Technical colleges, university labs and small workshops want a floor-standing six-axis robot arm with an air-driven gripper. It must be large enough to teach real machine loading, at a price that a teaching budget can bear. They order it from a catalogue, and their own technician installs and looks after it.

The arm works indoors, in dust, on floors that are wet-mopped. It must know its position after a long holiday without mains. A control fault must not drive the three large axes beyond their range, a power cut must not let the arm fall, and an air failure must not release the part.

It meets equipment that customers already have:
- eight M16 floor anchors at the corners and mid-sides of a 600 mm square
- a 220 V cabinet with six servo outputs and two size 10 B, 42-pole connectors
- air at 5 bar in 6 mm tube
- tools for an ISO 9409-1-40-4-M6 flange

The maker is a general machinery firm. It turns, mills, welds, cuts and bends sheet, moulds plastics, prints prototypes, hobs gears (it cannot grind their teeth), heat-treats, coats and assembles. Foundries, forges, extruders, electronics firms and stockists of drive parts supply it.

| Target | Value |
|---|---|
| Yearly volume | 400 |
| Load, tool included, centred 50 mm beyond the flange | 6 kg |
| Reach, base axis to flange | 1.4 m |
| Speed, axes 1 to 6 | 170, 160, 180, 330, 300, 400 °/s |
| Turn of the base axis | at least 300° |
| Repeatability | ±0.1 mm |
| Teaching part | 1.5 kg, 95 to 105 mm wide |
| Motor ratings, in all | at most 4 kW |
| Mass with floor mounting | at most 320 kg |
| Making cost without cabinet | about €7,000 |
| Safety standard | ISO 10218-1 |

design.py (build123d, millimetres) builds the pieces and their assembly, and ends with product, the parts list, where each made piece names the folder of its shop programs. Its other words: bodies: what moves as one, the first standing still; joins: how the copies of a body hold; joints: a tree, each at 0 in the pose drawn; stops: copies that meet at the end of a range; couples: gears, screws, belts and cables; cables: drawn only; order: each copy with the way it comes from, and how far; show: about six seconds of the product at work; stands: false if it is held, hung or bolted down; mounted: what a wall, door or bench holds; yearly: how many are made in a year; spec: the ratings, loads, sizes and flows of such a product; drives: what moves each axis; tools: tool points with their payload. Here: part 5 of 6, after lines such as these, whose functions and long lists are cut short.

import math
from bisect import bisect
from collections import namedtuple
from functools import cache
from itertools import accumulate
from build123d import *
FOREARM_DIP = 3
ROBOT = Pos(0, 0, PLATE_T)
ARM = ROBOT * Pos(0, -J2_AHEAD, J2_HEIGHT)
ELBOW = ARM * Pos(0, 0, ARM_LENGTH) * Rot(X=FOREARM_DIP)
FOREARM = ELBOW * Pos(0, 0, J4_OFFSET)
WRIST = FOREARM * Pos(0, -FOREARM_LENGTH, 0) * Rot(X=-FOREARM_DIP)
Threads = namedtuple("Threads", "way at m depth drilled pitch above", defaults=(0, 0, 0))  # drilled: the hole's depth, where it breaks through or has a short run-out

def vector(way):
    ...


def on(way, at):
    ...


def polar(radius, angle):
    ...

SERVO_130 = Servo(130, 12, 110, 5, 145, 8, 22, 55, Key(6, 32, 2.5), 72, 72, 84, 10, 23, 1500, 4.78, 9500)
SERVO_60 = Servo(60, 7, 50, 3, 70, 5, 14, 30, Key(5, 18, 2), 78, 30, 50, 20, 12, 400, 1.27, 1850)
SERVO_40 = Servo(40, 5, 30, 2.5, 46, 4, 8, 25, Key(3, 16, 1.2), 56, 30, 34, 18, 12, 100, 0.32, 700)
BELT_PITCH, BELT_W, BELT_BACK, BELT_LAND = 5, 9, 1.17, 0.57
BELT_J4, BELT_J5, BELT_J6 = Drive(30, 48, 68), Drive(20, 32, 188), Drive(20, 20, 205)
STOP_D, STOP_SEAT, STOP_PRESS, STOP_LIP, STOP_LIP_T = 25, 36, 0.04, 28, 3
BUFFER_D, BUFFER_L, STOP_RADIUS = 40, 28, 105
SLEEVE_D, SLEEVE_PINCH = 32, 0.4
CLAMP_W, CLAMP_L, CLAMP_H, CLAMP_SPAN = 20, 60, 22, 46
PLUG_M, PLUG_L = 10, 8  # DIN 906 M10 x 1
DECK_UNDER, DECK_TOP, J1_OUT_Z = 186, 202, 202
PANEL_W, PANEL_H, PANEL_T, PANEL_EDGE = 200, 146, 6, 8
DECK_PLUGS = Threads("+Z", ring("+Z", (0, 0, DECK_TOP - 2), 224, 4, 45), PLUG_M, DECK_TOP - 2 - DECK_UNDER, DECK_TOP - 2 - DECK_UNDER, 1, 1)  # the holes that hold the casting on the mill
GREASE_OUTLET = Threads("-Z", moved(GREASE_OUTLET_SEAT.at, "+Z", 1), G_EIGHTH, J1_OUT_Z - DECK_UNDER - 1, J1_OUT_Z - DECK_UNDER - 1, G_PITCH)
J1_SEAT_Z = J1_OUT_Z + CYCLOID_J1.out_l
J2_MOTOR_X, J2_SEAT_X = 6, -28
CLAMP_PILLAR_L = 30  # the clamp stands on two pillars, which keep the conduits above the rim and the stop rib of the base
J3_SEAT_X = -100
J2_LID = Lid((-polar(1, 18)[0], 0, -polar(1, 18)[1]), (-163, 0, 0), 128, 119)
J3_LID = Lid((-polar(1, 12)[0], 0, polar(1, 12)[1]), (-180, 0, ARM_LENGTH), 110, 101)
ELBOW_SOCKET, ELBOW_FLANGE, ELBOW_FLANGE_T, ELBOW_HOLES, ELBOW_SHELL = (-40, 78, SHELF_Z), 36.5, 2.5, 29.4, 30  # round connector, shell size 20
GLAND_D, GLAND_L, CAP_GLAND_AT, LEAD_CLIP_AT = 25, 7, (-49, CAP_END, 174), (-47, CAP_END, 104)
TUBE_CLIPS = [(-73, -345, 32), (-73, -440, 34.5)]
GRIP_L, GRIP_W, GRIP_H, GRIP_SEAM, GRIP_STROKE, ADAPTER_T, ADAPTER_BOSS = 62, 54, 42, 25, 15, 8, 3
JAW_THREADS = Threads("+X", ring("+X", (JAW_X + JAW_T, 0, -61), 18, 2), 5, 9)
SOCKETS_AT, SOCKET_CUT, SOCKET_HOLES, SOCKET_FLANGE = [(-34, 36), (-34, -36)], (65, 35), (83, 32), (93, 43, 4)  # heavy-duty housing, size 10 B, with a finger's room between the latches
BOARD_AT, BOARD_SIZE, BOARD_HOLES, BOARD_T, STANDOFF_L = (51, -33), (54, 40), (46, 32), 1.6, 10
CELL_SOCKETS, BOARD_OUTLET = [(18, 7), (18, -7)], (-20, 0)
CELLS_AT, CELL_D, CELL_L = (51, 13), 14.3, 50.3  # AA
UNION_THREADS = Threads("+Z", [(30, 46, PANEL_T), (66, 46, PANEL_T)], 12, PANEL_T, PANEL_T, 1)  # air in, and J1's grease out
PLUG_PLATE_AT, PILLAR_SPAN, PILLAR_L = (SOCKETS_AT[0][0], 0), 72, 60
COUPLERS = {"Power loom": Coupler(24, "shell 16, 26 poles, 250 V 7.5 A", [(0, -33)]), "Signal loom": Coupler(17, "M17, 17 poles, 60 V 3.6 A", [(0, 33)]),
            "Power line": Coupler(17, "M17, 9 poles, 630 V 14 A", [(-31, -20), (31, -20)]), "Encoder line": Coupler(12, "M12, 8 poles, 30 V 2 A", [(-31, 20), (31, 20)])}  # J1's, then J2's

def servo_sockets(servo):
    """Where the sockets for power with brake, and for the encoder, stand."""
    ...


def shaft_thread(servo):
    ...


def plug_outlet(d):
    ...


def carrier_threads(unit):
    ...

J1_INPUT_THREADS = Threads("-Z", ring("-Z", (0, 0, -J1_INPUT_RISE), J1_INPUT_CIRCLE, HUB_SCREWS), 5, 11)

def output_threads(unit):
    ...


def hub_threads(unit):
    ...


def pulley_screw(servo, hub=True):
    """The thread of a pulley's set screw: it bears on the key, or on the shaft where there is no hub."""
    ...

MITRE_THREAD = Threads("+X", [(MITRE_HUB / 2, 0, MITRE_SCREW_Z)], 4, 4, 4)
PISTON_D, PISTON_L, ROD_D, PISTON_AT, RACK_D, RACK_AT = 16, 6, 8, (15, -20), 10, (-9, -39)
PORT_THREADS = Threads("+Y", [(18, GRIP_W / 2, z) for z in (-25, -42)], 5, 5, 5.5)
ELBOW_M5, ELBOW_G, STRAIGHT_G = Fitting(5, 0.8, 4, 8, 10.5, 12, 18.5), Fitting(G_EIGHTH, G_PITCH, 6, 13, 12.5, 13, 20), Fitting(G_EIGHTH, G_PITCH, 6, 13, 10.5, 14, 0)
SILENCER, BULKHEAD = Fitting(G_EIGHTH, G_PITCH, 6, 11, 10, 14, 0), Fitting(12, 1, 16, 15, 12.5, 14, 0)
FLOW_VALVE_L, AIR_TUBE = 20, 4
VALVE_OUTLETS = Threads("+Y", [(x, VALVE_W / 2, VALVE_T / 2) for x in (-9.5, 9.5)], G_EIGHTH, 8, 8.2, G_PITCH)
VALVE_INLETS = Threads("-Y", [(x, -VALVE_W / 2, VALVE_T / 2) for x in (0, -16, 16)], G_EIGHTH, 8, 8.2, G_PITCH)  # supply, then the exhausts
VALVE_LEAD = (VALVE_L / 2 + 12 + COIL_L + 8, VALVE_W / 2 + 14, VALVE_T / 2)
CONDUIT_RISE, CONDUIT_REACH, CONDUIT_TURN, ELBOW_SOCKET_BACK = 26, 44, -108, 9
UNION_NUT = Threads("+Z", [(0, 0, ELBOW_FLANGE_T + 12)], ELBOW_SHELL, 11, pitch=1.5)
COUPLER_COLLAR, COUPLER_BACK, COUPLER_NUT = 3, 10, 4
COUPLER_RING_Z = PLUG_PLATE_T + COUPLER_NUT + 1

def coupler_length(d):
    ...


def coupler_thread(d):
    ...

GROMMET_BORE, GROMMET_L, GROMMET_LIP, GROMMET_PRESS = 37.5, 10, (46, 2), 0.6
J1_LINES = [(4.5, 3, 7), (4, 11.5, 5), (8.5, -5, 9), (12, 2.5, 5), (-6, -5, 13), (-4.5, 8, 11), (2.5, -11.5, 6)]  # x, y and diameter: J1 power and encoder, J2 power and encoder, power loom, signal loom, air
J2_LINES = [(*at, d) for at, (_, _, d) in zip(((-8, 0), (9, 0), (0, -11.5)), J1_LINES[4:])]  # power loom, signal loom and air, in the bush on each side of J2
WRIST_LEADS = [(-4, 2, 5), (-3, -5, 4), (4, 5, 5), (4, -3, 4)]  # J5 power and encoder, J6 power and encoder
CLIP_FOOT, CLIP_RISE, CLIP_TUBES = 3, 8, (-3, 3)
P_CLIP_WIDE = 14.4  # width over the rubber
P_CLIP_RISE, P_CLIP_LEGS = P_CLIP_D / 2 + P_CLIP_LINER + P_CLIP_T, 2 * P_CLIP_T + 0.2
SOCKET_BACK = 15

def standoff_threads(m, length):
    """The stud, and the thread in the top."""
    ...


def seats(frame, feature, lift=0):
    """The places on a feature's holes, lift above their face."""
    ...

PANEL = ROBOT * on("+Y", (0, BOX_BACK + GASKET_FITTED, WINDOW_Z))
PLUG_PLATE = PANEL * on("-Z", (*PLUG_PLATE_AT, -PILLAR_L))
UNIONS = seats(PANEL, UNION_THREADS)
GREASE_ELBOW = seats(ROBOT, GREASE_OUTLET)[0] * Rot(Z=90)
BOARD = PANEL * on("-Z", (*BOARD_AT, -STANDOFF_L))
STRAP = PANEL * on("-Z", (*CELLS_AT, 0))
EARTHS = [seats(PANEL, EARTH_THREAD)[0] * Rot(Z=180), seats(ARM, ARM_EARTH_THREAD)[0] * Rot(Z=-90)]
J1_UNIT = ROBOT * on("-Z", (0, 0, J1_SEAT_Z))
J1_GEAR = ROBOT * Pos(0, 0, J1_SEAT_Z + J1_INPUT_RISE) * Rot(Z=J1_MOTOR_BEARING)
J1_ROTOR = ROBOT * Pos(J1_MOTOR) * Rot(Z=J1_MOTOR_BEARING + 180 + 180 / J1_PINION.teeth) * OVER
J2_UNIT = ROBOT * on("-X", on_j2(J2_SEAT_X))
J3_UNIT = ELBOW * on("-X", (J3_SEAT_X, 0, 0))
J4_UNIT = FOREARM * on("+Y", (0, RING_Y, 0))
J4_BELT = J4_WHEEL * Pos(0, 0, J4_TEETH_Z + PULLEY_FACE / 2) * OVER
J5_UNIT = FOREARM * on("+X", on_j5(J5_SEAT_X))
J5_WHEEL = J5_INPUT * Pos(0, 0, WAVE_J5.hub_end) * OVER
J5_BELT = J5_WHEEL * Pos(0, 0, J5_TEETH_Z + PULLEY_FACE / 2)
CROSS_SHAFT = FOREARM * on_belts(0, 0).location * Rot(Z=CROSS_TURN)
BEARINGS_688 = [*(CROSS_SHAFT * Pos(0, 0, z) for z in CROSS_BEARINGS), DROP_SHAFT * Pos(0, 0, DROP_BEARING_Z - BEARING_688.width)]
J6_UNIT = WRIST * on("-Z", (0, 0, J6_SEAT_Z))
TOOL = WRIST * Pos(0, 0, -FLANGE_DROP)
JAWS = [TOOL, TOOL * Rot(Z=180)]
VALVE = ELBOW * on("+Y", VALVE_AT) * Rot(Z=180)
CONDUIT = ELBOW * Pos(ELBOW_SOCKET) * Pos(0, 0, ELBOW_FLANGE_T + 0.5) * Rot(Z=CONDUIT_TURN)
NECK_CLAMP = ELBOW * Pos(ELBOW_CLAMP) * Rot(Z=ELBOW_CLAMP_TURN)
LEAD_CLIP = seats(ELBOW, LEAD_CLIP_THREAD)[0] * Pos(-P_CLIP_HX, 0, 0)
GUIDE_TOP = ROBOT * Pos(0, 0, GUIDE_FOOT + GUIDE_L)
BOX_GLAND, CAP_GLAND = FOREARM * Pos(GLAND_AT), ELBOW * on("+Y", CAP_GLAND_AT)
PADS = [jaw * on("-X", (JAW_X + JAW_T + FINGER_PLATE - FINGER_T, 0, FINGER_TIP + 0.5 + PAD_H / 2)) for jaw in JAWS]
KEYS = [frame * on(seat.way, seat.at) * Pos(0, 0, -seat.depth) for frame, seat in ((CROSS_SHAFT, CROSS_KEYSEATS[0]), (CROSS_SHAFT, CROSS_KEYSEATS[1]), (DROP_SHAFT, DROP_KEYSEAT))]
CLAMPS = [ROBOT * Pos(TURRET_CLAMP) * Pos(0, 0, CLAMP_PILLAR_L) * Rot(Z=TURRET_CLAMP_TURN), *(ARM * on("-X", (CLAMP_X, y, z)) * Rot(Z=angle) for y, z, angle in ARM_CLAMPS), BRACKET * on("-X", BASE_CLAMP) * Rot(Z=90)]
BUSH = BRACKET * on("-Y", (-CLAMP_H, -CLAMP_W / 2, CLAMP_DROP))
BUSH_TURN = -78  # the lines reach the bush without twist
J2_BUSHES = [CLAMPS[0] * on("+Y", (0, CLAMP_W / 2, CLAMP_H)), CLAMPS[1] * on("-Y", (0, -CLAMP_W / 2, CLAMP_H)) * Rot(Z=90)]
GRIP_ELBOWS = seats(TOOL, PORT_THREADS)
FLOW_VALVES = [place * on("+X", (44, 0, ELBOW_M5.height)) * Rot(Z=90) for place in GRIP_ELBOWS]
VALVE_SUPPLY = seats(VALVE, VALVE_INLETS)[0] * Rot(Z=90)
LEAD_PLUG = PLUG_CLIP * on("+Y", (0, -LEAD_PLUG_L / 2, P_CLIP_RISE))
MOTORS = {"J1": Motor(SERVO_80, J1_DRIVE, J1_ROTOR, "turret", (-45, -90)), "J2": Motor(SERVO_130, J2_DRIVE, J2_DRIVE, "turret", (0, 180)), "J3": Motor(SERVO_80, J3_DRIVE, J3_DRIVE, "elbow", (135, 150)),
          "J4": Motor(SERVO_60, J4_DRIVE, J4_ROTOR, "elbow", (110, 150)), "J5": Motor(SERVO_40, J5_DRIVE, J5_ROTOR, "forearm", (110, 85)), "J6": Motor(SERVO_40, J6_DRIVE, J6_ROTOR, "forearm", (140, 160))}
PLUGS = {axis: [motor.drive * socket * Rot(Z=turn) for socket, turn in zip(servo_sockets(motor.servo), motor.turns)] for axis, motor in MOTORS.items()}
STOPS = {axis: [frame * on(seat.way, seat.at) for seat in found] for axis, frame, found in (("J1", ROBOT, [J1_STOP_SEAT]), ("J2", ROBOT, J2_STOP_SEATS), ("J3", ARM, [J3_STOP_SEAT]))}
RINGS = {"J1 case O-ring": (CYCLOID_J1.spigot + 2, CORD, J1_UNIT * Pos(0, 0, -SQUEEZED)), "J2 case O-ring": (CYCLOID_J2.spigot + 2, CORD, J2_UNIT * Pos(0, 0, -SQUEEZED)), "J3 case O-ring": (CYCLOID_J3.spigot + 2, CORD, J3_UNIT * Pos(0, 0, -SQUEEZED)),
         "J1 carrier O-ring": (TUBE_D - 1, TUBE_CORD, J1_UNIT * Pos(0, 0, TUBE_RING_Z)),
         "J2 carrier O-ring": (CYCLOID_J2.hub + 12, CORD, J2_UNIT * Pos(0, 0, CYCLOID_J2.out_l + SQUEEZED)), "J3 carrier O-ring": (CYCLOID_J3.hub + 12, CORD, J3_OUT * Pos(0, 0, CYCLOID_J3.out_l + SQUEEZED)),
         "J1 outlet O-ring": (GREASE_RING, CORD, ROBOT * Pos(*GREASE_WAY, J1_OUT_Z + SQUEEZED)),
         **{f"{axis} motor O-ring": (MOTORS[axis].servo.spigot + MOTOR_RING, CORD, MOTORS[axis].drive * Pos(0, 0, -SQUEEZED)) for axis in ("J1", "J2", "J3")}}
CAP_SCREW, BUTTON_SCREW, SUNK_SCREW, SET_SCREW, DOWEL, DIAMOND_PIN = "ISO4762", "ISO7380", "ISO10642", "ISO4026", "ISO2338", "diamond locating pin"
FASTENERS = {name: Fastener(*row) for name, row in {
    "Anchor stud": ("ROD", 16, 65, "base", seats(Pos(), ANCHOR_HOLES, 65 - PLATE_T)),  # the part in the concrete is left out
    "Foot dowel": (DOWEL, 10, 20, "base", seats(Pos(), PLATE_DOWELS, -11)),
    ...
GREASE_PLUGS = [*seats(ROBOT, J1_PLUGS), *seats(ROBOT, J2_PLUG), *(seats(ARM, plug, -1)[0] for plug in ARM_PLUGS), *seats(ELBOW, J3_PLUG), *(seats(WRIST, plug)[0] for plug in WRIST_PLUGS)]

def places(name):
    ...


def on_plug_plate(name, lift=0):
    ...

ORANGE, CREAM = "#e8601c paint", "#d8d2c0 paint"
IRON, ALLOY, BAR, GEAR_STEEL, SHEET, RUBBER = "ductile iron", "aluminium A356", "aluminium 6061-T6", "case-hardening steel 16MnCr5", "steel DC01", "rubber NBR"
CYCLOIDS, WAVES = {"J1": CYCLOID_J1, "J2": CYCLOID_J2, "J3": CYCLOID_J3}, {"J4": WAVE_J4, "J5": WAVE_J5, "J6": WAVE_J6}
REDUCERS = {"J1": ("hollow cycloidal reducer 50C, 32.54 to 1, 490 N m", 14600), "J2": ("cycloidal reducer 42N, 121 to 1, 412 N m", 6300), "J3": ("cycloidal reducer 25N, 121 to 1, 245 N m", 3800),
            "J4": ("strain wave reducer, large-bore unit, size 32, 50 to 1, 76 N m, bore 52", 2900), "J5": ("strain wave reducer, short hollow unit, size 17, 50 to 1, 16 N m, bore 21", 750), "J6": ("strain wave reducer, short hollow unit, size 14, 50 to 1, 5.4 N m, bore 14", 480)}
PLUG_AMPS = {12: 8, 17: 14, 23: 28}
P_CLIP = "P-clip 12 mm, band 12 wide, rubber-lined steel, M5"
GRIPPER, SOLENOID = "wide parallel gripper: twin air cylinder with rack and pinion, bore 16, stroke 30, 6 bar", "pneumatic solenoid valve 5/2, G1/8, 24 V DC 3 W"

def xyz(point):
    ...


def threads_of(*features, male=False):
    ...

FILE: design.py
def made(name, material, finish, *features):
    return {name: {"folder": name.lower().replace(" ", "_"), "material": material, "finish": finish, **({"threads": threads_of(*features)} if features else {})}}


def bought(what, material, finish, grams, threads=None, **more):
    return {"bought": what, "material": material, "finish": finish, "grams": round(grams, 1), **({"threads": threads} if threads else {}), **more}


def fitting_piece(what, fitting, finish, grams):
    return bought(what, "brass", finish, grams, threads_of(Threads("+Z", [(0, 0, 0)], fitting.thread, fitting.length, pitch=fitting.pitch), male=True))


def standoff_piece(what, m, length, grams):
    stud, thread = standoff_threads(m, length)
    return bought(what, "brass", "brass", grams, threads_of(stud, male=True) + threads_of(thread))


def coupler_pieces(name):
    d, poles, _ = COUPLERS[name]
    inside = lambda depth: threads_of(Threads("-Z", [(0, 0, 0)], d, depth, pitch=1))
    return {f"{name} socket": bought(f"round panel socket, {poles}, keyed and coded, rear mounting", "zinc", "nickel", d**2 / 12, threads_of(coupler_thread(d), male=True)),
            f"{name} nut": bought(f"flat panel nut for a round socket, M{d} x 1", "brass", "nickel", d / 3, inside(COUPLER_NUT)),
            f"{name} plug": bought(f"straight round cable plug, {poles}, keyed and coded", "zinc", "nickel", d**3 / 140, inside(d / 2))}


def motor_pieces(axis):
    servo = MOTORS[axis].servo
    what = f"AC servo motor, {servo.frame} frame, 220 V {servo.watts} W, {servo.torque} N m, with key, shaft oil seal, 24 V brake and 17-bit absolute encoder"
    sockets = [threads_of(Threads(Plane(place).z_dir, [(place * Pos(0, 0, servo.socket / 2)).position], servo.socket, servo.socket / 2, pitch=1), male=True) for place in servo_sockets(servo)]
    on_brake = servo is not SERVO_40
    return {f"{axis} motor stator": bought(what, "aluminium", "#1c1e24 paint", 0.5 * servo.grams),
            f"{axis} motor rotor": bought(what, "steel", "steel", 0.2 * servo.grams, on_brake and threads_of(shaft_thread(servo))),
            f"{axis} motor brake": bought(what, "steel", "#16171b paint", 0.26 * servo.grams, on_brake and sockets[0]),
            f"{axis} motor encoder": bought(what, "aluminium", "black plastic", 0.04 * servo.grams, sum(sockets[on_brake:], [])),
            f"{axis} motor plug": bought(f"keyed angle plug M{servo.socket} x 1, 630 V {PLUG_AMPS[servo.socket]} A", "zinc", "nickel" if servo is SERVO_130 else "black plastic", servo.socket**3 / 160,
                                         threads_of(Threads("-Z", [(0, 0, 0)], servo.socket, servo.socket / 2, pitch=1)))}

def reducer_pieces(axis):
    what, grams = REDUCERS[axis]
    part = lambda share, *features: bought(what, "hardened steel", "steel", share * grams, threads_of(*features))
    if axis in WAVES:
        return {f"{axis} circular spline": part(0.47), f"{axis} crossed-roller bearing": part(0.07), f"{axis} flexspline": part(0.26, output_threads(WAVES[axis])), f"{axis} wave generator": part(0.2, hub_threads(WAVES[axis]))}
    return {f"{axis} reducer case": part(0.3), f"{axis} main bearing": part(0.06), f"{axis} reducer carrier": part(0.53, carrier_threads(CYCLOIDS[axis])),
            **({"J1 input shaft": part(0.05, J1_INPUT_THREADS)} if axis == "J1" else {f"{axis} input gear": part(0.05)}),
            f"{axis} stop buffer": bought(f"polyurethane buffer sleeve {BUFFER_D} x {STOP_D} x {BUFFER_L}, 90 Shore A", "polyurethane", "#7a2a14 plastic", 26)}


PIECES = {
    **made("Floor plate", "mild steel S235", CREAM), **made("Base", IRON, ORANGE, DECK_PLUGS, GREASE_OUTLET), **made("Turret", IRON, ORANGE), **made("Lower arm", IRON, ORANGE),
    # Elbow housing, forearm and wrist body are solution treated and aged to T6 before they are machined
    **made("Elbow housing", ALLOY, ORANGE), **made("Elbow cover", ALLOY, ORANGE), **made("Forearm", ALLOY, ORANGE), **made("Forearm cover", ALLOY, ORANGE), **made("Wrist body", ALLOY, ORANGE),
    **made("J6 housing", BAR, ORANGE), **made("Wrist cap", BAR, ORANGE), **made("Shoulder lid", SHEET, ORANGE), **made("Elbow lid", SHEET, ORANGE), **made("Motor box lid", "aluminium 5052-H32", ORANGE),
    **made("Connector panel", "mild steel S235", "zinc steel", UNION_THREADS), **made("Battery strap", SHEET, "zinc steel"), **made("Battery board", "FR4", "green"),
    **made("J1 cable tube", "steel C45", "steel"), **made("J1 centre gear", GEAR_STEEL, "steel"), **made("J1 pinion", GEAR_STEEL, "steel"),
    **made("J4 liner", "acetal (POM)", "black plastic"), **made("J4 guard tube", BAR, "black anodised"), **made("J4 pulley", BAR, "aluminium"), **made("J5 pulley", BAR, "aluminium"), **made("J5 pulley flange", SHEET, "zinc steel"),
    **made("J4 motor plate", "mild steel S235", "zinc steel"), **made("Wrist motor plate", "mild steel S235", "zinc steel"),
    **made("Quill", "steel C45", "steel"), **made("Cross shaft", "steel C45", "steel"), **made("Drop shaft", GEAR_STEEL, "steel"), **made("J6 gear", GEAR_STEEL, "steel"),
    **made("Tool flange", "steel C45", "blackened steel"), **made("Gripper adapter", BAR, "aluminium"), **made("Finger", BAR, "black anodised"),
    **made("Stop pin", "alloy steel 42CrMo4", "blackened steel"), **made("J1 cable guide", BAR, "black anodised"), **made("Harness bracket", "mild steel S235", "zinc steel"),
    **made("Plug plate", "mild steel S235", "zinc steel"), **made("Panel gasket", RUBBER, "black rubber"), **made("Finger pad", RUBBER, "black rubber"),
    **{name: piece for axis in MOTORS for name, piece in (motor_pieces(axis) | reducer_pieces(axis)).items()},
    **{name: piece for line in COUPLERS for name, piece in coupler_pieces(line).items()},
    **{name: {"bought": f"{f.standard} {'M' * (f.standard != DOWEL)}{f.m}x{f.length}", "finish": "steel" if f.standard in (DOWEL, "ROD") else "blackened steel"} for name, f in FASTENERS.items() if f.standard != DIAMOND_PIN},
    **{name: bought(f"{DIAMOND_PIN} {f.m} x {f.length}, hardened and ground, press-fit shank", "hardened steel", "ground steel", f.m**2 * f.length / 200) for name, f in FASTENERS.items() if f.standard == DIAMOND_PIN},
    **{name: {"bought": f"ORING {bore_d}x{cord}", "material": "rubber NBR"} for name, (bore_d, cord, _) in RINGS.items()},
    **{f"{axis} belt": bought(f"timing belt HTD 5M, {BELT_W} wide, endless, {drive.belt_teeth * BELT_PITCH} long", "rubber", "black rubber", drive.belt_teeth * 0.16, flexible=True) for axis, drive in (("J4", BELT_J4), ("J5", BELT_J5), ("J6", BELT_J6))},
    **{f"Bearing {size} {ring_name} ring": {"bought": f"BEARING {size}"} for size in (688, 686) for ring_name in ("outer", "inner")},
    **{f"Bearing 6810 {part}": bought("thin section bearing 50 x 65 x 7, radial, 6.1 kN", *row) for part, *row in (
        ("outer ring", "bearing steel", "ground steel", 23.6), ("inner ring", "bearing steel", "ground steel", 20.7), ("balls", "steel balls in a brass cage", "brass", 6.9))},
    "Anchor washer": {"bought": "ISO7089 M16"}, "Anchor nut": {"bought": "ISO4032 M16"}, "Foot washer": {"bought": "ISO7089 M16"}, "J4 plate washer": {"bought": "ISO7089 M4"}, "Wrist plate washer": {"bought": "ISO7089 M4"},
    "Pinion washer": bought("large or penny washer M6, 25 x 1.5, zinc steel", "steel", "zinc steel", 5.4),
    "Mitre spacer": bought("ground spacer ring 8 x 10 x 3, steel", "steel", "steel", 0.6),
    "Shaft key": bought("parallel key DIN 6885 A 2 x 2 x 8", "steel", "steel", 0.2),
    "Wave washer": bought("wave spring washer for a 13 mm bearing, 10.2 x 12.8 x 0.15, free height 1.5, 15 N at 0.8", "spring steel", "blackened spring steel", 0.1, flexible=True),
    "Earth washer": bought("serrated lock washer DIN 6798 A 5.3", "spring steel", "zinc steel", 0.3),
    "Tube clip": bought("screw-on clip for two 4 mm tubes, nylon", "pa66", "natural white nylon", 1.5),
    "Circlip": bought("shaft circlip DIN 471 8 x 0.8, groove 7.6 x 0.9", "spring steel", "blackened spring steel", 0.2, flexible=True),
    "Mitre gear": bought("mitre gear module 1, 20 teeth, bore 8, keyway, induction hardened and lapped", "hardened steel", "steel", 16, threads_of(MITRE_THREAD)),
    "J4 motor pulley": bought("timing pulley HTD 5M, 30 teeth, 9 mm belt, bore 14, keyway", "aluminium 6061", "aluminium", 65, threads_of(pulley_screw(SERVO_60))),
    "Wrist motor pulley": bought("timing pulley HTD 5M, 20 teeth, 9 mm belt, bore 8, keyway", "aluminium 6061", "aluminium", 28, threads_of(pulley_screw(SERVO_40))),
    "Cross pulley": bought("timing pulley HTD 5M, 20 teeth, 9 mm belt, bore 8, keyway, without hub", "aluminium 6061", "aluminium", 22, threads_of(pulley_screw(SERVO_40, False))),
    "J1 tube seal": bought("rotary shaft seal 45 x 62 x 8, type A, nbr", "rubber", "black rubber", 18), "Stem seal": bought("rotary shaft seal 12 x 22 x 7, type A, nbr", "rubber", "black rubber", 4.1),
    **dict.fromkeys(("Grease plug", "Deck plug"), bought("taper screw plug DIN906 M10x1, steel, hexagon socket 5", "mild steel S235", "blackened steel", 3.9, threads_of(Threads("+Z", [(0, 0, 0)], PLUG_M, PLUG_L, pitch=1), male=True))),
    "Power socket": bought("heavy-duty bulkhead connector size 10 B, 42 poles and earth, 250 V 10 A, coded", "aluminium", "grey paint", 170),
    "Signal socket": bought("heavy-duty bulkhead connector size 10 B, 42 poles and screen, 50 V 10 A, coded", "aluminium", "grey paint", 170),
    "Earth tag": bought("earth lug M5, crimped, 2.5 mm2", "copper", "tin", 1.2),
    "Standoff": standoff_piece("brass board pillar M3 x 10 with a stud of 6", 3, STANDOFF_L, 2.2),
    "Plate pillar": standoff_piece("male-female hexagon standoff M5 x 60 + 6, 8 across flats, brass", 5, PILLAR_L, 27),
    "Clamp pillar": standoff_piece("male-female hexagon standoff M5 x 30 + 6, 8 across flats, brass", 5, CLAMP_PILLAR_L, 13),
    "Encoder cell": bought("lithium cell ER14505, size AA, 3.6 V 2.4 Ah, in shrink sleeve with lead and keyed plug", "steel", "#5a3f8c plastic", 18),
    "Sleeve clamp half": bought("half of a pipe clamp for 32 mm, polypropylene, two M5 screws", "PP", "#d8d2c0 plastic", 15),
    "Elbow clamp foot": bought("foot of a conduit clamp for 32 mm, polyamide, two M5 screws", "pa66", "black plastic", 18),
    "Elbow clamp saddle": bought("saddle of a conduit clamp for 32 mm, polyamide, two M5 screws", "pa66", "black plastic", 8),
    "Lead clip band": bought(P_CLIP, "zinc steel", "zinc steel", 5.9), "Lead clip liner": bought(P_CLIP, "rubber", "black rubber", 1.3, flexible=True),
    "Elbow socket": bought("round flange socket, shell 20, 41 poles, 250 V 7.5 A, keyed, IP65, with flange gasket and crimp contacts", "aluminium", "black anodised", 35, threads_of(UNION_NUT, male=True)),
    "Conduit elbow": bought("round angle plug, shell 20, 41 poles, 250 V 7.5 A, keyed, with union nut and end fitting for 32 mm sleeve, IP65", "aluminium", "black plastic", 95, threads_of(UNION_NUT._replace(way="-Z", at=[(0, 0, 0)]))),
    "Grommet": bought("push-in sleeve grommet for a 40 mm hole, nbr", "rubber", "black rubber", 4.5),
    "Gland insert": bought("slit push-in cable gland for a 25 mm hole, two leads of 5 and two of 4, nbr", "rubber", "black rubber", 5),
    "J1 gland": bought("slit push-in cable gland for a 40 mm hole, seven lines of 5 to 13, nbr", "rubber", "black rubber", 19),
    "J2 bush": bought("slit cable bush for a 32 mm clamp, three lines of 6 to 13, nbr", "rubber", "black rubber", 13),
    "Clamp bush": bought("slit cable bush for a 32 mm clamp, seven lines of 5 to 13, nbr", "rubber", "black rubber", 10),
    "J4 liner seal": bought("rotary shaft seal 50 x 58 x 4, type G, single lip without spring, nbr", "rubber", "black rubber", 4.5),
    "Lead plug": bought("round keyed cable plug, 12 mm, 4 poles, 24 V 5 A", "pa66", "natural white nylon", 5),
    "Valve body": bought(SOLENOID, "aluminium", "aluminium", 66, threads_of(VALVE_OUTLETS, VALVE_INLETS)), "Valve coil": bought(SOLENOID, "pa6 over copper", "black plastic", 55),
    "Air inlet": fitting_piece("push-in bulkhead union M12 x 1, 6 mm tube, 10 bar", BULKHEAD, "nickel", 20),
    "Grease outlet": fitting_piece("push-in bulkhead union M12 x 1, 6 mm tube, self-sealing, 10 bar", BULKHEAD, "nickel", 20),
    "Grease elbow": fitting_piece("push-in elbow G1/8, 6 mm tube, swivelling, 10 bar", ELBOW_G, "black plastic", 11),
    "Valve inlet": fitting_piece("push-in elbow G1/8 with non-return valve, 6 mm tube, swivelling, 10 bar", ELBOW_G, "black plastic", 11),
    "Valve outlet": fitting_piece("push-in pneumatic fitting G1/8, 4 mm tube, straight, 10 bar", STRAIGHT_G, "nickel", 9),
    "Silencer": fitting_piece("sintered bronze silencer G1/8", SILENCER, "brass", 7),
    "Gripper elbow": fitting_piece("push-in elbow M5, 4 mm tube, swivelling, 10 bar", ELBOW_M5, "black plastic", 5),
    "Flow valve": bought("in-line flow control valve, 4 mm tube, 10 bar", "pbt", "black plastic", 6),
    "Gripper body": bought(GRIPPER, "aluminium", "#8c8f8e paint", 300, threads_of(PORT_THREADS)), "Gripper jaw": bought(GRIPPER, "aluminium", "black anodised", 140, threads_of(JAW_THREADS)), "Gripper pinion": bought(GRIPPER, "steel", "steel", 6),
}
PIECES["Battery strap"]["flexible"] = True
COUNTS = {**{name: len(f.places) for name, f in FASTENERS.items()}, **{f"{axis} motor plug": 2 for axis in MOTORS}, **{f"{axis} main bearing": 2 for axis in CYCLOIDS}, "Anchor washer": 8, "Anchor nut": 8, "Wrist plate washer": 8,
          **dict.fromkeys(("Foot washer", "J4 plate washer", "Standoff", "Deck plug"), 4), **dict.fromkeys(("J2 stop buffer", "Encoder cell", "Valve outlet", "Silencer", "Gripper jaw", "Gripper elbow", "Flow valve", "Wrist motor plate", "Tube clip", "Plate pillar", "Clamp pillar", "Lead clip band", "Lead clip liner"), 2),
          **{f"{name} {part}": len(coupler.at) for name, coupler in COUPLERS.items() for part in ("socket", "nut", "plug")}}


def copies(*names):
    """All copies of each piece named, or the one whose number is given."""
    return [copy for name in names for copy in ([name] if name[-1].isdigit() and name[-2] == "-" else [f"{name}-{k + 1}" for k in range(COUNTS.get(name, 1))])]


def motor_case(axis):
    return [f"{axis} motor {part}" for part in ("stator", "brake", "encoder")]


BODIES = {
    "base": [],
    "turret": ["Turret", "J1 reducer case", "J1 main bearing", "J1 case O-ring", "J1 tube seal", "J1 motor O-ring", "J1 stop buffer", "J2 reducer case", "J2 main bearing", "J2 case O-ring", "J2 motor O-ring", "J2 stop buffer",
               "Grease plug-1", "Grease plug-2", "Grease plug-3", "Clamp pillar", "Sleeve clamp half-1", "J2 bush-1", "Sleeve clamp half-5", "Stop pin-1", "Stop pin-2", "Stop pin-3", "Bearing 6810 outer ring", "Bearing 6810 balls", "J1 cable guide", "J1 gland",
               "Lead clip band-2", "Lead clip liner-2", "Lead plug"],
    "J1 input": ["J1 input shaft", "J1 centre gear", "Bearing 6810 inner ring"],
    "J1 rotor": ["J1 pinion", "Pinion washer"],
    "J2 rotor": ["J2 input gear"],
    "lower arm": ["Lower arm", "J2 reducer carrier", "J2 carrier O-ring", "J3 reducer carrier", "J3 carrier O-ring", "J3 stop buffer", "Shoulder lid", "Elbow lid", "Grease plug-4", "Grease plug-5", *(f"Sleeve clamp half-{k}" for k in (2, 3, 6, 7)),
                  "J2 bush-2", "Stop pin-4", "Earth tag-2", "Earth washer-2"],
    "elbow": ["Elbow housing", "J3 reducer case", "J3 main bearing", "J3 case O-ring", "J3 motor O-ring", "Grease plug-6", "J4 flexspline", "J4 motor plate", "J4 plate washer", "J4 belt", "Elbow cover", "J4 guard tube", "J4 liner seal", "Elbow socket", "Conduit elbow",
              "Gland insert-2", "Elbow clamp foot", "Elbow clamp saddle", "Lead clip band-1", "Lead clip liner-1", "Valve body", "Valve coil", "Valve outlet", "Valve inlet", "Silencer"],
    "J3 rotor": ["J3 input gear"],
    "J4 input": ["J4 wave generator", "J4 pulley"],
    "J4 rotor": ["J4 motor pulley"],
    "forearm": ["Forearm", "J4 circular spline", "J4 crossed-roller bearing", "J4 liner", "Forearm cover", "Motor box lid", "Wrist motor plate", "Wrist plate washer", "J5 belt", "J6 belt", "J5 circular spline", "J5 crossed-roller bearing",
                "Gland insert-1", "Tube clip"],
    "J5 input": ["J5 wave generator", "J5 pulley", "J5 pulley flange"],
    "J5 rotor": ["Wrist motor pulley-1"],
    "J6 rotor": ["Wrist motor pulley-2"],
    "wrist": ["Wrist body", "J5 flexspline", "Quill", *(f"Bearing 688 outer ring-{k}" for k in (1, 2, 3)), "Bearing 686 outer ring", "Wrist cap", "Stem seal", "J6 housing", "J6 circular spline", "J6 crossed-roller bearing",
              "Wave washer", "Grease plug-7", "Grease plug-8"],
    "cross shaft": ["Cross shaft", "Cross pulley", "Circlip", "Mitre gear-1", "Bearing 688 inner ring-1", "Bearing 688 inner ring-2", "Shaft key-1", "Shaft key-2"],
    "drop shaft": ["Drop shaft", "Mitre gear-2", "Mitre spacer", "Bearing 688 inner ring-3", "Bearing 686 inner ring", "Shaft key-3"],
    "J6 input": ["J6 wave generator", "J6 gear"],
    "flange": ["Tool flange", "J6 flexspline", "Gripper adapter", "Gripper body", "Gripper elbow", "Flow valve"],
    "right jaw": ["Gripper jaw-1", "Finger-1", "Finger pad-1"],
    "left jaw": ["Gripper jaw-2", "Finger-2", "Finger pad-2"],
    "grip pinion": ["Gripper pinion"],
}
for axis, motor in MOTORS.items():
    BODIES[motor.on] += [*motor_case(axis), f"{axis} motor plug"]
    BODIES[f"{axis} rotor"].append(f"{axis} motor rotor")
for name, screw in FASTENERS.items():
    BODIES[screw.body].append(name)


def heading(frame, way="+Z"):
    return [round(v, 6) for v in (frame * Pos(vector(way))).position - frame.position]


def hinge(name, on_body, moves, frame, way="+Z", span=None):
    return {"name": name, "type": "hinge", "on": on_body, "moves": moves, "at": xyz(frame.position), "axis": heading(frame, way), **({"range": span} if span else {})}


def couple(follows, drive, between, ratio=None, **more):
    return {"follows": follows, "drive": drive, "between": copies(*between), **({"ratio": ratio} if ratio else {}), **more}


def drive(axis, rated, peak, speed, **more):
    return {"joint": axis, "by": copies(f"{axis} motor stator", f"{axis} motor rotor"), "rated": rated, "peak": peak, "speed": speed, "brake": True, **more}


def put(frame, way, travel, *names):
    """One step for each name; it comes from that side of the frame."""
    return [{"put": copies(*name) if isinstance(name, list) else [name] if name[0] == "@" else copies(name), "from": heading(frame, way), "travel": travel} for name in names]


def first(*names):
    return [{"put": copies(*names)}]


def screw_in(*names):
    return [step for name in names for step in put(places(name)[0], "+Z", FASTENERS[name].length + 2, name)]


def laid_in(how, *names):
    return [{"put": copies(name), "in_place": how} for name in names]


def group(name, *steps):
    return [{"group": name, "steps": sum(steps, [])}]


def motor_unit(axis):
    return [*motor_case(axis), f"{axis} motor rotor"]


def cycloid_unit(axis):
    return [f"{axis} reducer case", f"{axis} main bearing", f"{axis} reducer carrier", "J1 input shaft" if axis == "J1" else f"{axis} input gear"]


def wave_unit(axis):
    return [f"{axis} circular spline", f"{axis} crossed-roller bearing", f"{axis} flexspline", f"{axis} wave generator"]


def bearing(size, k=1):
    return [f"Bearing {size} outer ring-{k}", f"Bearing {size} inner ring-{k}"]


def plug_in(*axes):
    return [step for axis in axes for k in (1, 0) for step in put(PLUGS[axis][k], "+Z", MOTORS[axis].servo.socket / 2 + 2, f"{axis} motor plug-{k + 1}")]


def grease(*numbers):
    return [step for k in numbers for step in put(GREASE_PLUGS[k - 1], "+Z", 20, f"Grease plug-{k}")]


def stop(k, buffer):
    """The buffer goes on its pin, and the pin is pressed home."""
    place = sum(STOPS.values(), [])[k - 1]
    return group(f"stop {k}", first(f"Stop pin-{k}"), put(place, "-Z", STOP_SEAT + BUFFER_L + 2, buffer)) + put(place, "+Z", STOP_SEAT + 2, f"@stop {k}")


def key_in(k):
    return put(KEYS[k - 1], "+Z", 4, f"Shaft key-{k}")


def sealed_reducer(axis, frame):
    return group(f"{axis} reducer", first(*cycloid_unit(axis)), put(frame, "-Z", 40, f"{axis} case O-ring"), put(frame, "+Z", 10, f"{axis} carrier O-ring"))


def pulley_on(axis, pulley):
    return put(MOTORS[axis].drive, "+Z", 30, pulley) + screw_in(f"{axis} set screw")


def belt_motor(axis, plate, pulley=None):
    return group(f"{axis} motor", first(*motor_unit(axis)), put(MOTORS[axis].drive, "+Z", 35, plate), screw_in(f"{axis} motor screw"), pulley_on(axis, pulley) if pulley else [])


# The belts are endless: each is slipped over its pulleys with the motor slid in, that of J5 together with the motor's pulley, not wound; the O-ring in the J1 carrier is folded into its groove
# The harness comes made up in two parts, which meet at the elbow's socket. The lower part's six straight plugs go down J1 from the turret, the largest first, and out by the window, where they are plugged to the panel;
# its angle plugs stay above. The upper part's M12 plugs go through the cover, J4 and the roof of the motor box. The slit glands close round the leads afterwards; the leads are no steps of the order
ORDER = sum([
    group("panel", first("Connector panel"), put(PANEL, "+Z", 25, "Power socket", "Signal socket", "Air inlet", "Grease outlet"), screw_in("Socket screw"),
          put(PANEL, "-Z", 20, "Panel gasket", "Earth tag-1", "Earth washer-1", "Standoff", "Battery board", "Encoder cell-1", "Encoder cell-2", "Battery strap"), screw_in("Earth screw", "Board screw", "Strap screw"),
          group("plug plate", first("Plug plate"), put(PLUG_PLATE, "-Z", 25, *(f"{name} socket" for name in COUPLERS)), put(PLUG_PLATE, "+Z", 20, *(f"{name} nut" for name in COUPLERS))),
          put(PANEL, "-Z", 20, "Plate pillar", "@plug plate"), screw_in("Plug plate screw"), put(PLUG_PLATE, "+Z", 15, *(f"{name} plug" for name in COUPLERS))),
    group("J1 reducer", first(*cycloid_unit("J1")), put(J1_UNIT, "-Z", 40, "J1 case O-ring", "J1 centre gear"), screw_in("Centre gear screw"), put(ROBOT, "+Z", 10, [*bearing(6810), "Bearing 6810 balls"]), laid_in("opened", "J1 carrier O-ring")),
    group("turret", first("Turret"), stop(1, "J1 stop buffer-1"), stop(2, "J2 stop buffer-1"), stop(3, "J2 stop buffer-2"), put(ROBOT, "-Z", 250, "J1 cable guide"), put(ROBOT, "-Z", 70, "J1 tube seal", "@J1 reducer"), screw_in("J1 case screw"), grease(1, 2, 3)),
    group("base", first("Base"), put(ROBOT, "+Z", 130, "Deck plug", "J1 outlet O-ring", "J1 cable tube"), screw_in("Tube screw", "J1 dowel"), put(ROBOT, "+Z", 140, "@turret"), screw_in("J1 carrier screw"),
          put(ROBOT, "-Z", 15, "Grommet", "Grease elbow", "Harness bracket"), screw_in("Bracket screw"), put(CLAMPS[3], "+Z", 30, "Sleeve clamp half-4", "Clamp bush", "Sleeve clamp half-8"), screw_in("Base clamp screw"),
          put(PANEL, "+Z", 140, "@panel"), screw_in("Panel screw"), put(ROBOT, "+Z", 20, "J1 gland")),
    first("Floor plate"), screw_in("Anchor stud"), put(ROBOT, "+Z", 40, "Anchor washer", "Anchor nut"), screw_in("Foot dowel"), put(ROBOT, "+Z", 40, "@base", "Foot washer"), screw_in("Foot bolt"),
    group("J1 motor", first(*motor_unit("J1")), put(J1_ROTOR, "+Z", 35, "J1 pinion", "Pinion washer"), screw_in("Pinion screw")), put(ROBOT, "+Z", 60, "J1 motor O-ring", "@J1 motor"), screw_in("J1 motor screw"),
    sealed_reducer("J2", J2_UNIT), put(ROBOT, "-X", 70, "@J2 reducer"), screw_in("J2 case screw"),
    put(ROBOT, "+X", 70, "J2 motor O-ring", motor_unit("J2")), screw_in("J2 motor screw", "J2 input screw"),
    put(ROBOT, "+Z", 30, "Clamp pillar", "Sleeve clamp half-1", "J2 bush-1", "Sleeve clamp half-5"), screw_in("Turret clamp screw"), plug_in("J1", "J2"),
    group("lower arm", first("Lower arm"), screw_in("J2 dowel", "J3 dowel"), stop(4, "J3 stop buffer-1"), put(ARM, "-X", 10, "Earth tag-2", "Earth washer-2"), screw_in("Arm earth screw")),
    put(ARM, "-X", 50, "@lower arm"), screw_in("J2 carrier screw"), grease(4), put(ARM, J2_LID.way, 20, "Shoulder lid"), screw_in("Shoulder lid screw"),
    sealed_reducer("J3", J3_UNIT),
    group("elbow", first("Elbow housing"), screw_in("J4 dowel"), put(ELBOW, "-X", 60, "@J3 reducer"), screw_in("J3 case screw"), put(ELBOW, "+X", 50, "J3 motor O-ring", motor_unit("J3")), screw_in("J3 motor screw", "J3 input screw"), grease(6), plug_in("J3")),
    put(ARM, "+X", 50, "@elbow"), screw_in("J3 carrier screw"), grease(5), put(ARM, J3_LID.way, 20, "Elbow lid"), screw_in("Elbow lid screw"),
    group("cross shaft", first("Cross shaft"), put(CROSS_SHAFT, "+Z", 60, bearing(688, 1)), key_in(1), put(CROSS_SHAFT, "-Z", 20, "Mitre gear-1"), screw_in("Cross mitre set screw")),
    group("quill", first("Quill"), put(CROSS_SHAFT, "-Z", 70, "@cross shaft"), put(CROSS_SHAFT, "+Z", 25, bearing(688, 2)), laid_in("opened", "Circlip"), key_in(2)),
    group("drop shaft", first("Drop shaft"), put(WRIST, "-Z", 10, bearing(686)), put(WRIST, "+Z", 25, bearing(688, 3), "Mitre spacer"), key_in(3)),
    group("J6 reducer", first(*wave_unit("J6")), put(WRIST, "+Z", 10, "J6 gear"), screw_in("J6 gear screw")),
    group("J6 housing", first("J6 housing"), put(WRIST, "+Z", 10, "Wave washer")),
    group("tool flange", first("Tool flange"), screw_in("J6 dowel")),
    group("gripper adapter", first("Gripper adapter"), put(TOOL, "+Z", 14, "Tool dowel")),  # the flange stays free for tools that have no hole for the pin
    group("wrist", first("Wrist body"), put(WRIST, "-Z", 50, "Stem seal"), put(WRIST, "+X", 30, "Mitre gear-2"), put(WRIST, "-Z", 65, "@drop shaft"), screw_in("Drop mitre set screw", "J6 housing dowel", "J6 housing diamond pin", "J5 dowel"), grease(7, 8),
          put(WRIST, "-Z", 20, "@J6 housing"), screw_in("J6 housing screw"), put(WRIST, "-Z", 50, "@J6 reducer"), screw_in("J6 case screw"), put(WRIST, "-Z", 60, "@tool flange"), screw_in("Tool flange screw")),
    group("J5 pulley", first("J5 pulley"), put(J5_WHEEL, "+Z", 10, "J5 pulley flange")),
    belt_motor("J5", "Wrist motor plate-1"), belt_motor("J6", "Wrist motor plate-2", "Wrist motor pulley-2"),
    group("forearm", first("Forearm"), screw_in("Forearm cover dowel"), put(FOREARM, "+Y", 120, "J4 liner", wave_unit("J4")), screw_in("J4 case screw"), put(FOREARM, "+X", 50, wave_unit("J5")), screw_in("J5 case screw"),
          put(FOREARM, "-X", 20, "@J5 pulley"), screw_in("J5 pulley screw"), put(FOREARM, "+X", 70, "@quill", "@wrist"), screw_in("J5 output screw"), put(FOREARM, "+X", 20, "Wrist cap"), screw_in("Wrist cap screw"),
          put(FOREARM, "-X", 120, "Cross pulley", "@J5 motor", "@J6 motor", "Wrist plate washer"), screw_in("Cross pulley set screw", "Wrist plate screw"), pulley_on("J5", "Wrist motor pulley-1"), laid_in("wound", "J5 belt", "J6 belt"),
          put(FOREARM, "-X", 45, "Forearm cover"), screw_in("Forearm cover screw"), put(FOREARM, "+Z", 15, "Tube clip"), screw_in("Tube clip screw")),
    put(ELBOW, "-Y", 120, "@forearm"), screw_in("J4 output screw"), put(ELBOW, "+Y", 80, "J4 pulley"), screw_in("J4 pulley screw"),
    belt_motor("J4", "J4 motor plate", "J4 motor pulley"), put(ELBOW, "+Y", 80, "@J4 motor", "J4 plate washer"), screw_in("J4 plate screw"), laid_in("wound", "J4 belt"),
    group("guard tube", first("J4 guard tube"), put(ELBOW, "-Y", 10, "J4 liner seal")),
    group("elbow cover", first("Elbow cover"), put(ELBOW, "+Y", 160, "@guard tube"), put(ELBOW, "+Z", 20, "Elbow socket"), screw_in("Elbow socket screw"), put(ELBOW, "+Y", 15, "Gland insert-2")),
    plug_in("J4", "J5", "J6"), put(ELBOW, "+Y", 100, "@elbow cover"), screw_in("Elbow cover screw", "Elbow cover top screw"), put(FOREARM, "+Z", 15, "Gland insert-1"), put(FOREARM, "+X", 20, "Motor box lid"), screw_in("Motor box lid screw"),
    group("valve", first("Valve body", "Valve coil"), put(VALVE, "+Y", 10, "Valve outlet"), put(VALVE, "-Y", 10, "Valve inlet", "Silencer")),
    put(ELBOW, "+Y", 20, "@valve", ["Lead clip band-1", "Lead clip liner-1"]), screw_in("Valve screw", "Lead clip screw"), put(ELBOW, "+Z", 20, "Elbow clamp foot", "Conduit elbow", "Elbow clamp saddle"), screw_in("Elbow clamp screw"),
    put(ARM, "-X", 30, ["Sleeve clamp half-2", "Sleeve clamp half-3"], "J2 bush-2", ["Sleeve clamp half-6", "Sleeve clamp half-7"]), screw_in("Arm clamp screw"),
    put(TOOL, "-Z", 20, "@gripper adapter"), screw_in("Adapter screw"), put(TOOL, "-Z", 20, ["Gripper body", "Gripper jaw", "Gripper pinion"]), screw_in("Gripper screw"),
    put(TOOL, "+X", 20, "Finger-1"), put(TOOL, "-X", 20, "Finger-2"), screw_in("Right finger screw", "Left finger screw"), put(PADS[0], "+Z", 10, "Finger pad-1"), put(PADS[1], "+Z", 10, "Finger pad-2"),
    put(TOOL, "+Y", 10, "Gripper elbow", "Flow valve"), group("spare plug", first("Lead clip band-2", "Lead clip liner-2"), put(LEAD_PLUG, "-Z", 30, "Lead plug")), put(ROBOT, "+Z", 20, "@spare plug"), screw_in("Plug clip screw"),
], [])

WORLD = Pos()


def via(body_name, frame, *points):
    """Points of a cable on one body: (x, y, z), or (x, y, z, its heading there)."""
    return [(body_name, (frame * Pos(p[:3])).position, Vector(heading(frame, p[3])) if len(p) > 3 else None) for p in points]


def route(d, finish, *parts):
    """A cable; where no heading is given, it runs on smoothly between its neighbours."""
    points, through = sum(parts, []), []
    for k, (body_name, at, way) in enumerate(points):
        before, after = at - points[max(k - 1, 0)][1], points[min(k + 1, len(points) - 1)][1] - at
        way = way or (before * after.length**2 + after * before.length**2 if before.length and after.length else before + after)
        through.append([body_name, xyz(at), xyz(way.normalized())])
    return {"d": d, "finish": finish, "through": through}


def into_plug(axis, k):
    return via(MOTORS[axis].on, PLUGS[axis][k], (*plug_outlet(MOTORS[axis].servo.socket), "-X"))


def bundle(frame, *bends):
    """Cross-sections of a bundle that leaves frame along Z. Each bend: the side that it turns to, its radius, and its angle, negative for going backward."""
    sections = [frame]
    for side, radius, angle in bends:
        count = math.ceil(abs(angle) / 35)
        for _ in range(count):
            sections.append(sections[-1] * Rot(Z=side) * Pos(radius, 0, 0) * Rot(Y=angle / count) * Pos(-radius, 0, 0) * Rot(Z=-side))
    return sections


def in_bundle(body_name, sections, x, y, turn=0):
    return [point for place in sections for point in via(body_name, place * Rot(Z=turn), (x, y, 0, "+Z"))]


# In the base, the service loop lets the panel come out 250 mm with every line on, for a change of cells or harness; beyond the clamp, 525 mm or more take the twist of J1, 325 degrees a metre.
# The wrist's leads hang in a loop behind the elbow, so that 750 mm between their glands take the twist of J4, 240 degrees a metre. All are torsion cables for 360 degrees a metre
SERVICE_LOOP = bundle(BUSH * Pos(0, 0, -CLAMP_W), (30, 50, -100), (-5, 70, -35), (215, 55, -220))[::-1]
J1_LOOP = bundle(BUSH, (0, 48, 192), (-90, 51, 90))
J4_LOOP = bundle(CAP_GLAND * Pos(0, 0, GROMMET_LIP[1]), (85, 35, 80), (35, 185, 28), (-60, 32, 140), (-30, 60, 109), (10, 150, 26))


def at_socket(k, x, y, way="-Z"):
    return via("base", PANEL, (SOCKETS_AT[k][0] + x, SOCKETS_AT[k][1] + y, PANEL_T - SOCKET_BACK, way))


def pigtail(k, name, copy, start):
    """From a heavy socket to the back of a socket in the plug plate."""
    return route(J1_LINES[k][2], BLACK, start, via("base", on_plug_plate(name)[copy], (0, 0, -COUPLER_BACK, "+Z")))


def from_plug(name, copy=0):
    return via("base", on_plug_plate(name, COUPLER_RING_Z)[copy], (0, 0, coupler_length(COUPLERS[name].d), "+Z"))


def j1_line(k, finish, start, in_base, bends, end):
    """From the panel round the service loop, through the clamp in the base, up the hollow J1 to the gland on the turret, and on."""
    x, y, d = J1_LINES[k]
    return route(d, finish, start, via("base", ROBOT, *in_base), in_bundle("base", SERVICE_LOOP + J1_LOOP, x, y, BUSH_TURN), via("base", ROBOT, (x, y, DECK_UNDER - 5, "+Z")),
                 via("turret", GUIDE_TOP, (x, y, GROMMET_LIP[1], "+Z")), via("turret", ROBOT, *bends), end)


def over_j2(k):
    """Through the turret's bush, round J2, and through the lower arm's bush."""
    (x, y, _), (_, behind, beside) = J2_LINES[k], J2_STRANDS[k]
    lower, upper = (via(body_name, bush, (x, y, -CLAMP_W, "+Z"), (x, y, 0, "+Z")) for body_name, bush in zip(("turret", "lower arm"), J2_BUSHES))
    return lower + via("turret", WORLD, behind) + via("lower arm", WORLD, beside) + upper


def along_sleeve(x, z):
    """Up the lower arm and through the elbow's clamp, at that place across it."""
    return SLEEVE_WAY + via("elbow", NECK_CLAMP, *((x, i * CLAMP_W / 2, CLAMP_H + z, "+Y") for i in (-1, 1)))


def out_of_sleeve(x, z, *bends):
    """From the fixed side of the elbow's clamp."""
    return via("elbow", NECK_CLAMP, (x, CLAMP_W / 2, CLAMP_H + z, "+Y")) + via("elbow", ELBOW, *bends)

def j3_lead(k, d, start, in_clip, bends):
    return route(d, BLACK, start, via("elbow", LEAD_CLIP, *((in_clip, i * P_CLIP_WIDE / 2, P_CLIP_RISE, "+Y") for i in (-1, 1))), via("elbow", ELBOW, *bends), into_plug("J3", k))


def elbow_lead(x, y, *bends):
    """From the back of the elbow's socket."""
    return via("elbow", ELBOW * Pos(ELBOW_SOCKET), (x, y, -ELBOW_SOCKET_BACK, "-Z")) + via("elbow", ELBOW, *bends)


def wrist_lead(k, start, bends, in_box, plug):
    """Out through the cover's gland, round the loop, freely along the whole hollow J4, and down through the gland of the motor box."""
    x, y, d = WRIST_LEADS[k]
    return route(d, BLACK, start, via("elbow", CAP_GLAND, (x, y, -GLAND_L, "+Z")), in_bundle("elbow", J4_LOOP, x, y), via("forearm", FOREARM, *bends),
                 via("forearm", BOX_GLAND, (x, y, -2, "-Z")), via("forearm", FOREARM, *in_box), plug)


def air_tube(k, mouth, in_bore):
    shift = 6 * k
    return route(AIR_TUBE, "clear", via("elbow", seats(VALVE, VALVE_OUTLETS)[k], (0, 0, STRAIGHT_G.height, "+Z")), via("elbow", FOREARM, *mouth),
                 via("forearm", FOREARM, *in_bore, (-31 - shift, -245, 24 + 2 * k)), *(via("forearm", FOREARM * Pos(at), (CLIP_TUBES[1 - k], -10, CLIP_RISE, "-Y")) for at in TUBE_CLIPS),
                 via("forearm", FOREARM, (-102 - shift, -560, 49), (-84 - shift, -628 - shift, 56), (-50, -670 - shift, 48)), via("wrist", WRIST, (4, -46 - shift, 1), (54, -16, -36 - shift)),
                 via("flange", TOOL, (92 + shift, 20, 16 - shift)), via("flange", FLOW_VALVES[k], (0, 0, FLOW_VALVE_L / 2, "-Z")), via("flange", GRIP_ELBOWS[k], (ELBOW_M5.reach, 0, ELBOW_M5.height, "-X")))


# Rails, all from the cabinet, which holds their fuses, and whose two-channel stop circuit takes the torque off the drivers and drops the brakes:
#   220 V from six servo drivers, by the power socket: J1 and J3 4.4 A (13 peak), J2 6 A (18 peak), J4 2.5 A (7.5 peak), J5 and J6 1.1 A; one driver a motor.
#     J1 to J3 take two poles a phase. Each power cable carries an earth core to its motor's case, and so to the link that it is bolted to; the panel and the lower arm have earth screws of their own.
#   24 V 3 A from the six brake outputs, by the power socket, in each motor's power cable.
#   5 V 1.2 A from the drivers' encoder inputs, by the signal socket; 3.6 V 0.3 mA from the two cells, by the battery board, keeps the turn counts. In the signal loom, J3 to J6 share both supplies.
#   24 V 0.2 A from a tool output, by the signal socket, to the valve's coil.
# Air at 5 bar: inlet, blue tube, non-return valve, valve, then one clear tube and throttle for each side of the gripper; without power or air it stays shut. The tubes are drawn as cables, without their bore
# J1 and J2 have cables of their own. Those of J3 to J6 run as a power and a signal loom, and those of J4 to J6 go on from the elbow's socket; a cable that enters the sleeve is drawn again where it leaves it
# The sleeve begins at the arm's lower clamp. Over J2 each line has a slim conduit of its own, between two bushes: the power loom 465 mm, the signal loom 500, the air tube 445
# Over J3 the sleeve has 490 mm between two clamps, and bends at a radius of 100 or more through the whole range; its points there ride on the elbow
BLACK, BLUE, EARTH = "black rubber", "blue plastic", "#6aa52a plastic"
SLEEVE_BULGE, SLEEVE_TIE = on((0.32, -0.44, 0.84), (-213, -246, 1108)), on((0.6, 0.6, 0.53), (-129, -230, 1237))
SLEEVE_WAY = via("lower arm", CLAMPS[2], (0, CLAMP_W / 2, CLAMP_H, "-Y"), (0, -CLAMP_W / 2, CLAMP_H, "-Y")) + in_bundle("elbow", (SLEEVE_BULGE, SLEEVE_TIE), 0, 0)
Strand = namedtuple("Strand", "d behind beside")  # a conduit over J2, and where it passes behind and beside the shoulder
J2_STRANDS = [Strand(18, (-187, -38, 394), (-225, -163, 480)), Strand(16, (-206, -30, 383), (-246, -166, 470)), Strand(10, (-186, -26, 406), (-228, -148, 484))]
CABLES = [
    j1_line(0, BLACK, from_plug("Power line", 0), [(-67, 40, 69)], [(3, 30, 531), (1, 88, 487)], into_plug("J1", 0)),
    j1_line(1, BLACK, from_plug("Encoder line", 0), [(-90, 41, 93)], [(4, 28, 520), (5, 60, 509)], into_plug("J1", 1)),
    j1_line(2, BLACK, from_plug("Power line", 1), [(-33, 53, 66), (-50, 29, 64)], [(65, -55, 548)], into_plug("J2", 0)),
    j1_line(3, BLACK, from_plug("Encoder line", 1), [(-25, 75, 98), (-59, 26, 80)], [(40, -14, 527), (124, -66, 410), (159, -109, 380)], into_plug("J2", 1)),
    j1_line(4, BLACK, from_plug("Power loom"), [(-82, 2, 47)], [(-11, 11, 535), (-19, 34, 547), (-26, 81, 538), (-1, 121, 425)], over_j2(0)),
    j1_line(5, BLACK, from_plug("Signal loom"), [(-53, 65, 117)], [(-8, 37, 542), (-15, 109, 527), (-19, 128, 442), (-25, 125, 394)], over_j2(1)),
    j1_line(6, BLUE, via("base", UNIONS[0], (0, 0, -16, "-Z")), [(-2, 129, 44), (-50, 38, 48)], [(-9, -10, 523), (-46, 47, 507), (-28, 67, 465)],
            over_j2(2) + along_sleeve(8, 4) + via("elbow", ELBOW, (-34, 27, 234), (13, 101, 223), (31, 144, 174), (30, 167, 103)) + via("elbow", VALVE_SUPPLY, (ELBOW_G.reach, 0, ELBOW_G.height, "-X"))),
    pigtail(0, "Power line", 0, at_socket(0, -26, -11)), pigtail(1, "Encoder line", 0, at_socket(1, -26, 11)),
    pigtail(2, "Power line", 1, at_socket(0, 26, -11)), pigtail(3, "Encoder line", 1, at_socket(1, 26, 11)),
    pigtail(4, "Power loom", 0, at_socket(0, 0, -3)), pigtail(5, "Signal loom", 0, at_socket(1, 0, 3)),
    route(6, "clear", via("base", GREASE_ELBOW, (ELBOW_G.reach, 0, ELBOW_G.height, "+X")), via("base", ROBOT, (16, -70, 170), (74, -105, 153), (124, -24, 152), (99, 74, 149), (69, 147, 64)), via("base", UNIONS[1], (0, 0, -16, "+Z"))),  # J1's old grease, with a service loop of its own
    route(3, EARTH, via("base", EARTHS[0], (18, 0, 2.6, "+X")), via("base", ROBOT, (-76, 195, 98), (-75, 182, 76)), at_socket(0, -26, 2, "+Z")),
    *(route(2.5, "red plastic", via("base", STRAP, (-CELL_L / 2, i * CELL_D / 2, CELL_D / 2, "-X"), *bends), via("base", BOARD, (*at, 9, "-Z")))
      for i, at, bends in zip((1, -1), CELL_SOCKETS, ([(-33, 31, 39), (18, 54, 50)], [(-33, 31, 19), (-2, 49, 35)]))),
    route(2.5, "red plastic", via("base", BOARD, (*BOARD_OUTLET, 9, "+Z")), via("base", ROBOT, (5, 196, 131)), at_socket(1, 22, -11, "+Z")),
    route(SLEEVE_D, BLACK, via("lower arm", J2_BUSHES[1], (0, 0, 0, "+Z")), along_sleeve(0, 0), via("elbow", CONDUIT, (CONDUIT_REACH, 0, CONDUIT_RISE, "-X"), (CONDUIT_REACH - 16, 0, CONDUIT_RISE, "-X"))),
    route(3.6, "white plastic", via("elbow", SLEEVE_TIE, *((*polar(SLEEVE_D / 2 + 2, 60 * k), 0, (*polar(1, 60 * k + 90), 0)) for k in range(7)))),
    *(route(strand.d, BLACK, over_j2(k)[1:-1]) for k, strand in enumerate(J2_STRANDS)),  # the signal loom takes the widest bend
    route(5, BLACK, via("turret", J2_BUSHES[0], (*J2_LINES[1][:2], 0, (0, 1, 1))), via("turret", WORLD, (-103, 66, 366), (-96, 5, 353)), via("turret", LEAD_PLUG, (0, 0, 0, "+Z"))),  # a spare tool line, unplugged; it leaves the signal loom at the turret's bush, and turns with the turret
    route(3, EARTH, via("lower arm", CLAMPS[2], (10, -CLAMP_W / 2, CLAMP_H, "-Y")), via("lower arm", WORLD, (-230, -143, 927), (-216, -134, 936)), via("lower arm", EARTHS[1], (18, 0, 2.6, "-X"))),
    route(4, BLACK, via("elbow", SLEEVE_BULGE, (0, 0, -32)), via("elbow", WORLD, (-187, -255, 1078), (-165, -251, 1143)), via("elbow", SLEEVE_TIE, (0, 0, 0, "+Z"))),  # the valve's lead hangs in a slack bow beside the sleeve, and rejoins it before the clamp
    route(4, BLACK, out_of_sleeve(-2, 9, (-75, 49, 227), (-85, 101, 188), (-71, 121, 150)), via("elbow", VALVE, (*VALVE_LEAD, "-X"))),
    j3_lead(0, 7, out_of_sleeve(-10, -4, (-73, 60, 196), (-86, 101, 160)), -2.5, [(-54, 88, 39)]),
    j3_lead(1, 5, out_of_sleeve(-10, 3, (-70, 53, 215), (-81, 98, 186)), 3.5, [(-16, 108, 54), (10, 76, 43)]),
    route(6, BLACK, elbow_lead(-3, -11, (-48, 58, 178), (-60, -16, 161), (-54, -25, 148), (-44, -20, 123)), into_plug("J4", 0)),  # the loops let the cover be drawn back past the plugs
    route(5, BLACK, elbow_lead(4, -10, (-36, 62, 185), (-41, -1, 165), (-51, -7, 146), (-56, 0, 133)), into_plug("J4", 1)),
    wrist_lead(0, elbow_lead(-11, -4), [(0, -43, -14), (5, -130, -15), (26, -172, -1), (31, -218, 10)], [], into_plug("J5", 0)),
    wrist_lead(1, elbow_lead(-11, 2), [(-3, -29, -19), (-4, -120, -12), (20, -176, -7), (27, -220, 20)], [], into_plug("J5", 1)),
    wrist_lead(2, elbow_lead(-4, -4), [(10, -53, -15), (14, -124, -12), (40, -209, 18), (39, -224, 11)], [(38, -221, -38), (38, -215, -41), (36, -198, -45)], into_plug("J6", 0)),
    wrist_lead(3, elbow_lead(-4, 2), [(3, -26, -17), (11, -128, -15), (32, -179, 0), (36, -226, 23)], [(42, -235, -40), (40, -222, -48)], into_plug("J6", 1)),
    air_tube(0, [(-9, 102, -7)], [(-14, -23, -13), (-18, -122, -1)]),
    air_tube(1, [(19, 57, 0)], [(-6, -38, -11), (-17, -152, -7)]),  # with this gripper's tubes on, J6 is used within a half turn each way; its range is the bare flange's
]

J5_DROOP = 90 - FOREARM_DIP
product = {
    "name": "Six-axis industrial robot arm",
    "yearly": 400,
    "pieces": PIECES,
    "bodies": {name: copies(*names) for name, names in BODIES.items()},
    # Round dowels, inner rings and shaft seals are drawn at their nominal size: their press lies in their tolerances
    "joins": [[*copies(a, b), how] for a, b, how in (
        ("Foot dowel-1", "Floor plate", "press"), ("Foot dowel-2", "Floor plate", "press"), ("J1 dowel", "Base", "press"), ("J2 dowel", "Lower arm", "press"), ("J3 dowel", "Lower arm", "press"), ("J5 dowel", "Wrist body", "press"),
        ("J6 housing dowel", "Wrist body", "press"), ("J6 housing diamond pin", "Wrist body", "press"), ("Tool dowel", "Gripper adapter", "press"), ("J1 tube seal", "Turret", "press"), ("J4 guard tube", "Elbow cover", "press"), ("Stem seal", "Wrist body", "press"),
        ("J4 dowel", "Elbow housing", "press"), ("J6 dowel", "Tool flange", "press"), ("Forearm cover dowel-1", "Forearm", "press"), ("Forearm cover dowel-2", "Forearm", "press"),
        ("Stop pin-1", "Turret", "press"), ("Stop pin-2", "Turret", "press"), ("Stop pin-3", "Turret", "press"), ("Stop pin-4", "Lower arm", "press"), ("J1 cable guide", "Turret", "press"),
        ("Bearing 688 outer ring-1", "Quill", "glue"), ("Bearing 688 outer ring-2", "Quill", "glue"), ("Bearing 688 outer ring-3", "Wrist body", "glue"),  # retaining compound
        ("Bearing 688 inner ring-1", "Cross shaft", "press"), ("Bearing 688 inner ring-2", "Cross shaft", "press"), ("Bearing 688 inner ring-3", "Drop shaft", "press"), ("Bearing 686 inner ring", "Drop shaft", "press"),
        ("Bearing 6810 inner ring", "J1 centre gear", "press"), ("Finger pad-1", "Finger-1", "glue"), ("Finger pad-2", "Finger-2", "glue"), ("J5 pulley", "J5 pulley flange", "stake"),
        ("Grommet", "Base", "press"), ("J1 gland", "J1 cable guide", "press"), ("Gland insert-1", "Forearm", "press"), ("Gland insert-2", "Elbow cover", "press"), ("J4 liner seal", "J4 guard tube", "press"),
        ("Clamp bush", "Sleeve clamp half-4", "clamp"), ("J2 bush-1", "Sleeve clamp half-1", "clamp"), ("J2 bush-2", "Sleeve clamp half-2", "clamp"), ("Lead plug", "Lead clip liner-2", "clamp"))],
    "joints": [
        hinge("J1", "base", "turret", ROBOT * Pos(0, 0, J1_SEAT_Z), "+Z", [-170, 170]),
        hinge("J2", "turret", "lower arm", ARM * Pos(J2_SEAT_X, 0, 0), "+X", [-85, 140]),
        hinge("J3", "lower arm", "elbow", ELBOW * Pos(J3_SEAT_X, 0, 0), "+X", [-150, 80]),
        hinge("J4", "elbow", "forearm", J4_UNIT, "+Z", [-180, 180]),
        hinge("J5", "forearm", "wrist", J5_UNIT, "+Z", [-125 - J5_DROOP, 125 - J5_DROOP]),
        hinge("J6", "wrist", "flange", J6_UNIT, "+Z", [-360, 360]),
        hinge("J1 input", "turret", "J1 input", J1_GEAR), hinge("J4 input", "elbow", "J4 input", J4_BELT), hinge("J5 input", "forearm", "J5 input", J5_BELT), hinge("J6 input", "wrist", "J6 input", J6_UNIT),
        hinge("cross shaft", "wrist", "cross shaft", BEARINGS_688[0]), hinge("drop shaft", "wrist", "drop shaft", BEARINGS_688[2]),
        *(hinge(f"{axis} rotor", motor.on, f"{axis} rotor", motor.drive) for axis, motor in MOTORS.items()),
        hinge("grip pinion", "flange", "grip pinion", TOOL * Pos(0, 0, RACK_AT[1])),
        *({"name": name, "type": "slide", "on": "flange", "moves": f"{side} jaw", "at": xyz((jaw * Pos(GRIP_L / 2, *PISTON_AT)).position), "axis": heading(jaw, "+X"), "range": [0, GRIP_STROKE]} for name, side, jaw in zip(("grip", "left jaw"), ("right", "left"), JAWS)),
    ],
    "stops": [{"joint": name, "at": at, "between": [f"Gripper jaw-{k}", "Gripper body-1"]} for k, name in ((1, "grip"), (2, "left jaw")) for at in (0, GRIP_STROKE)],
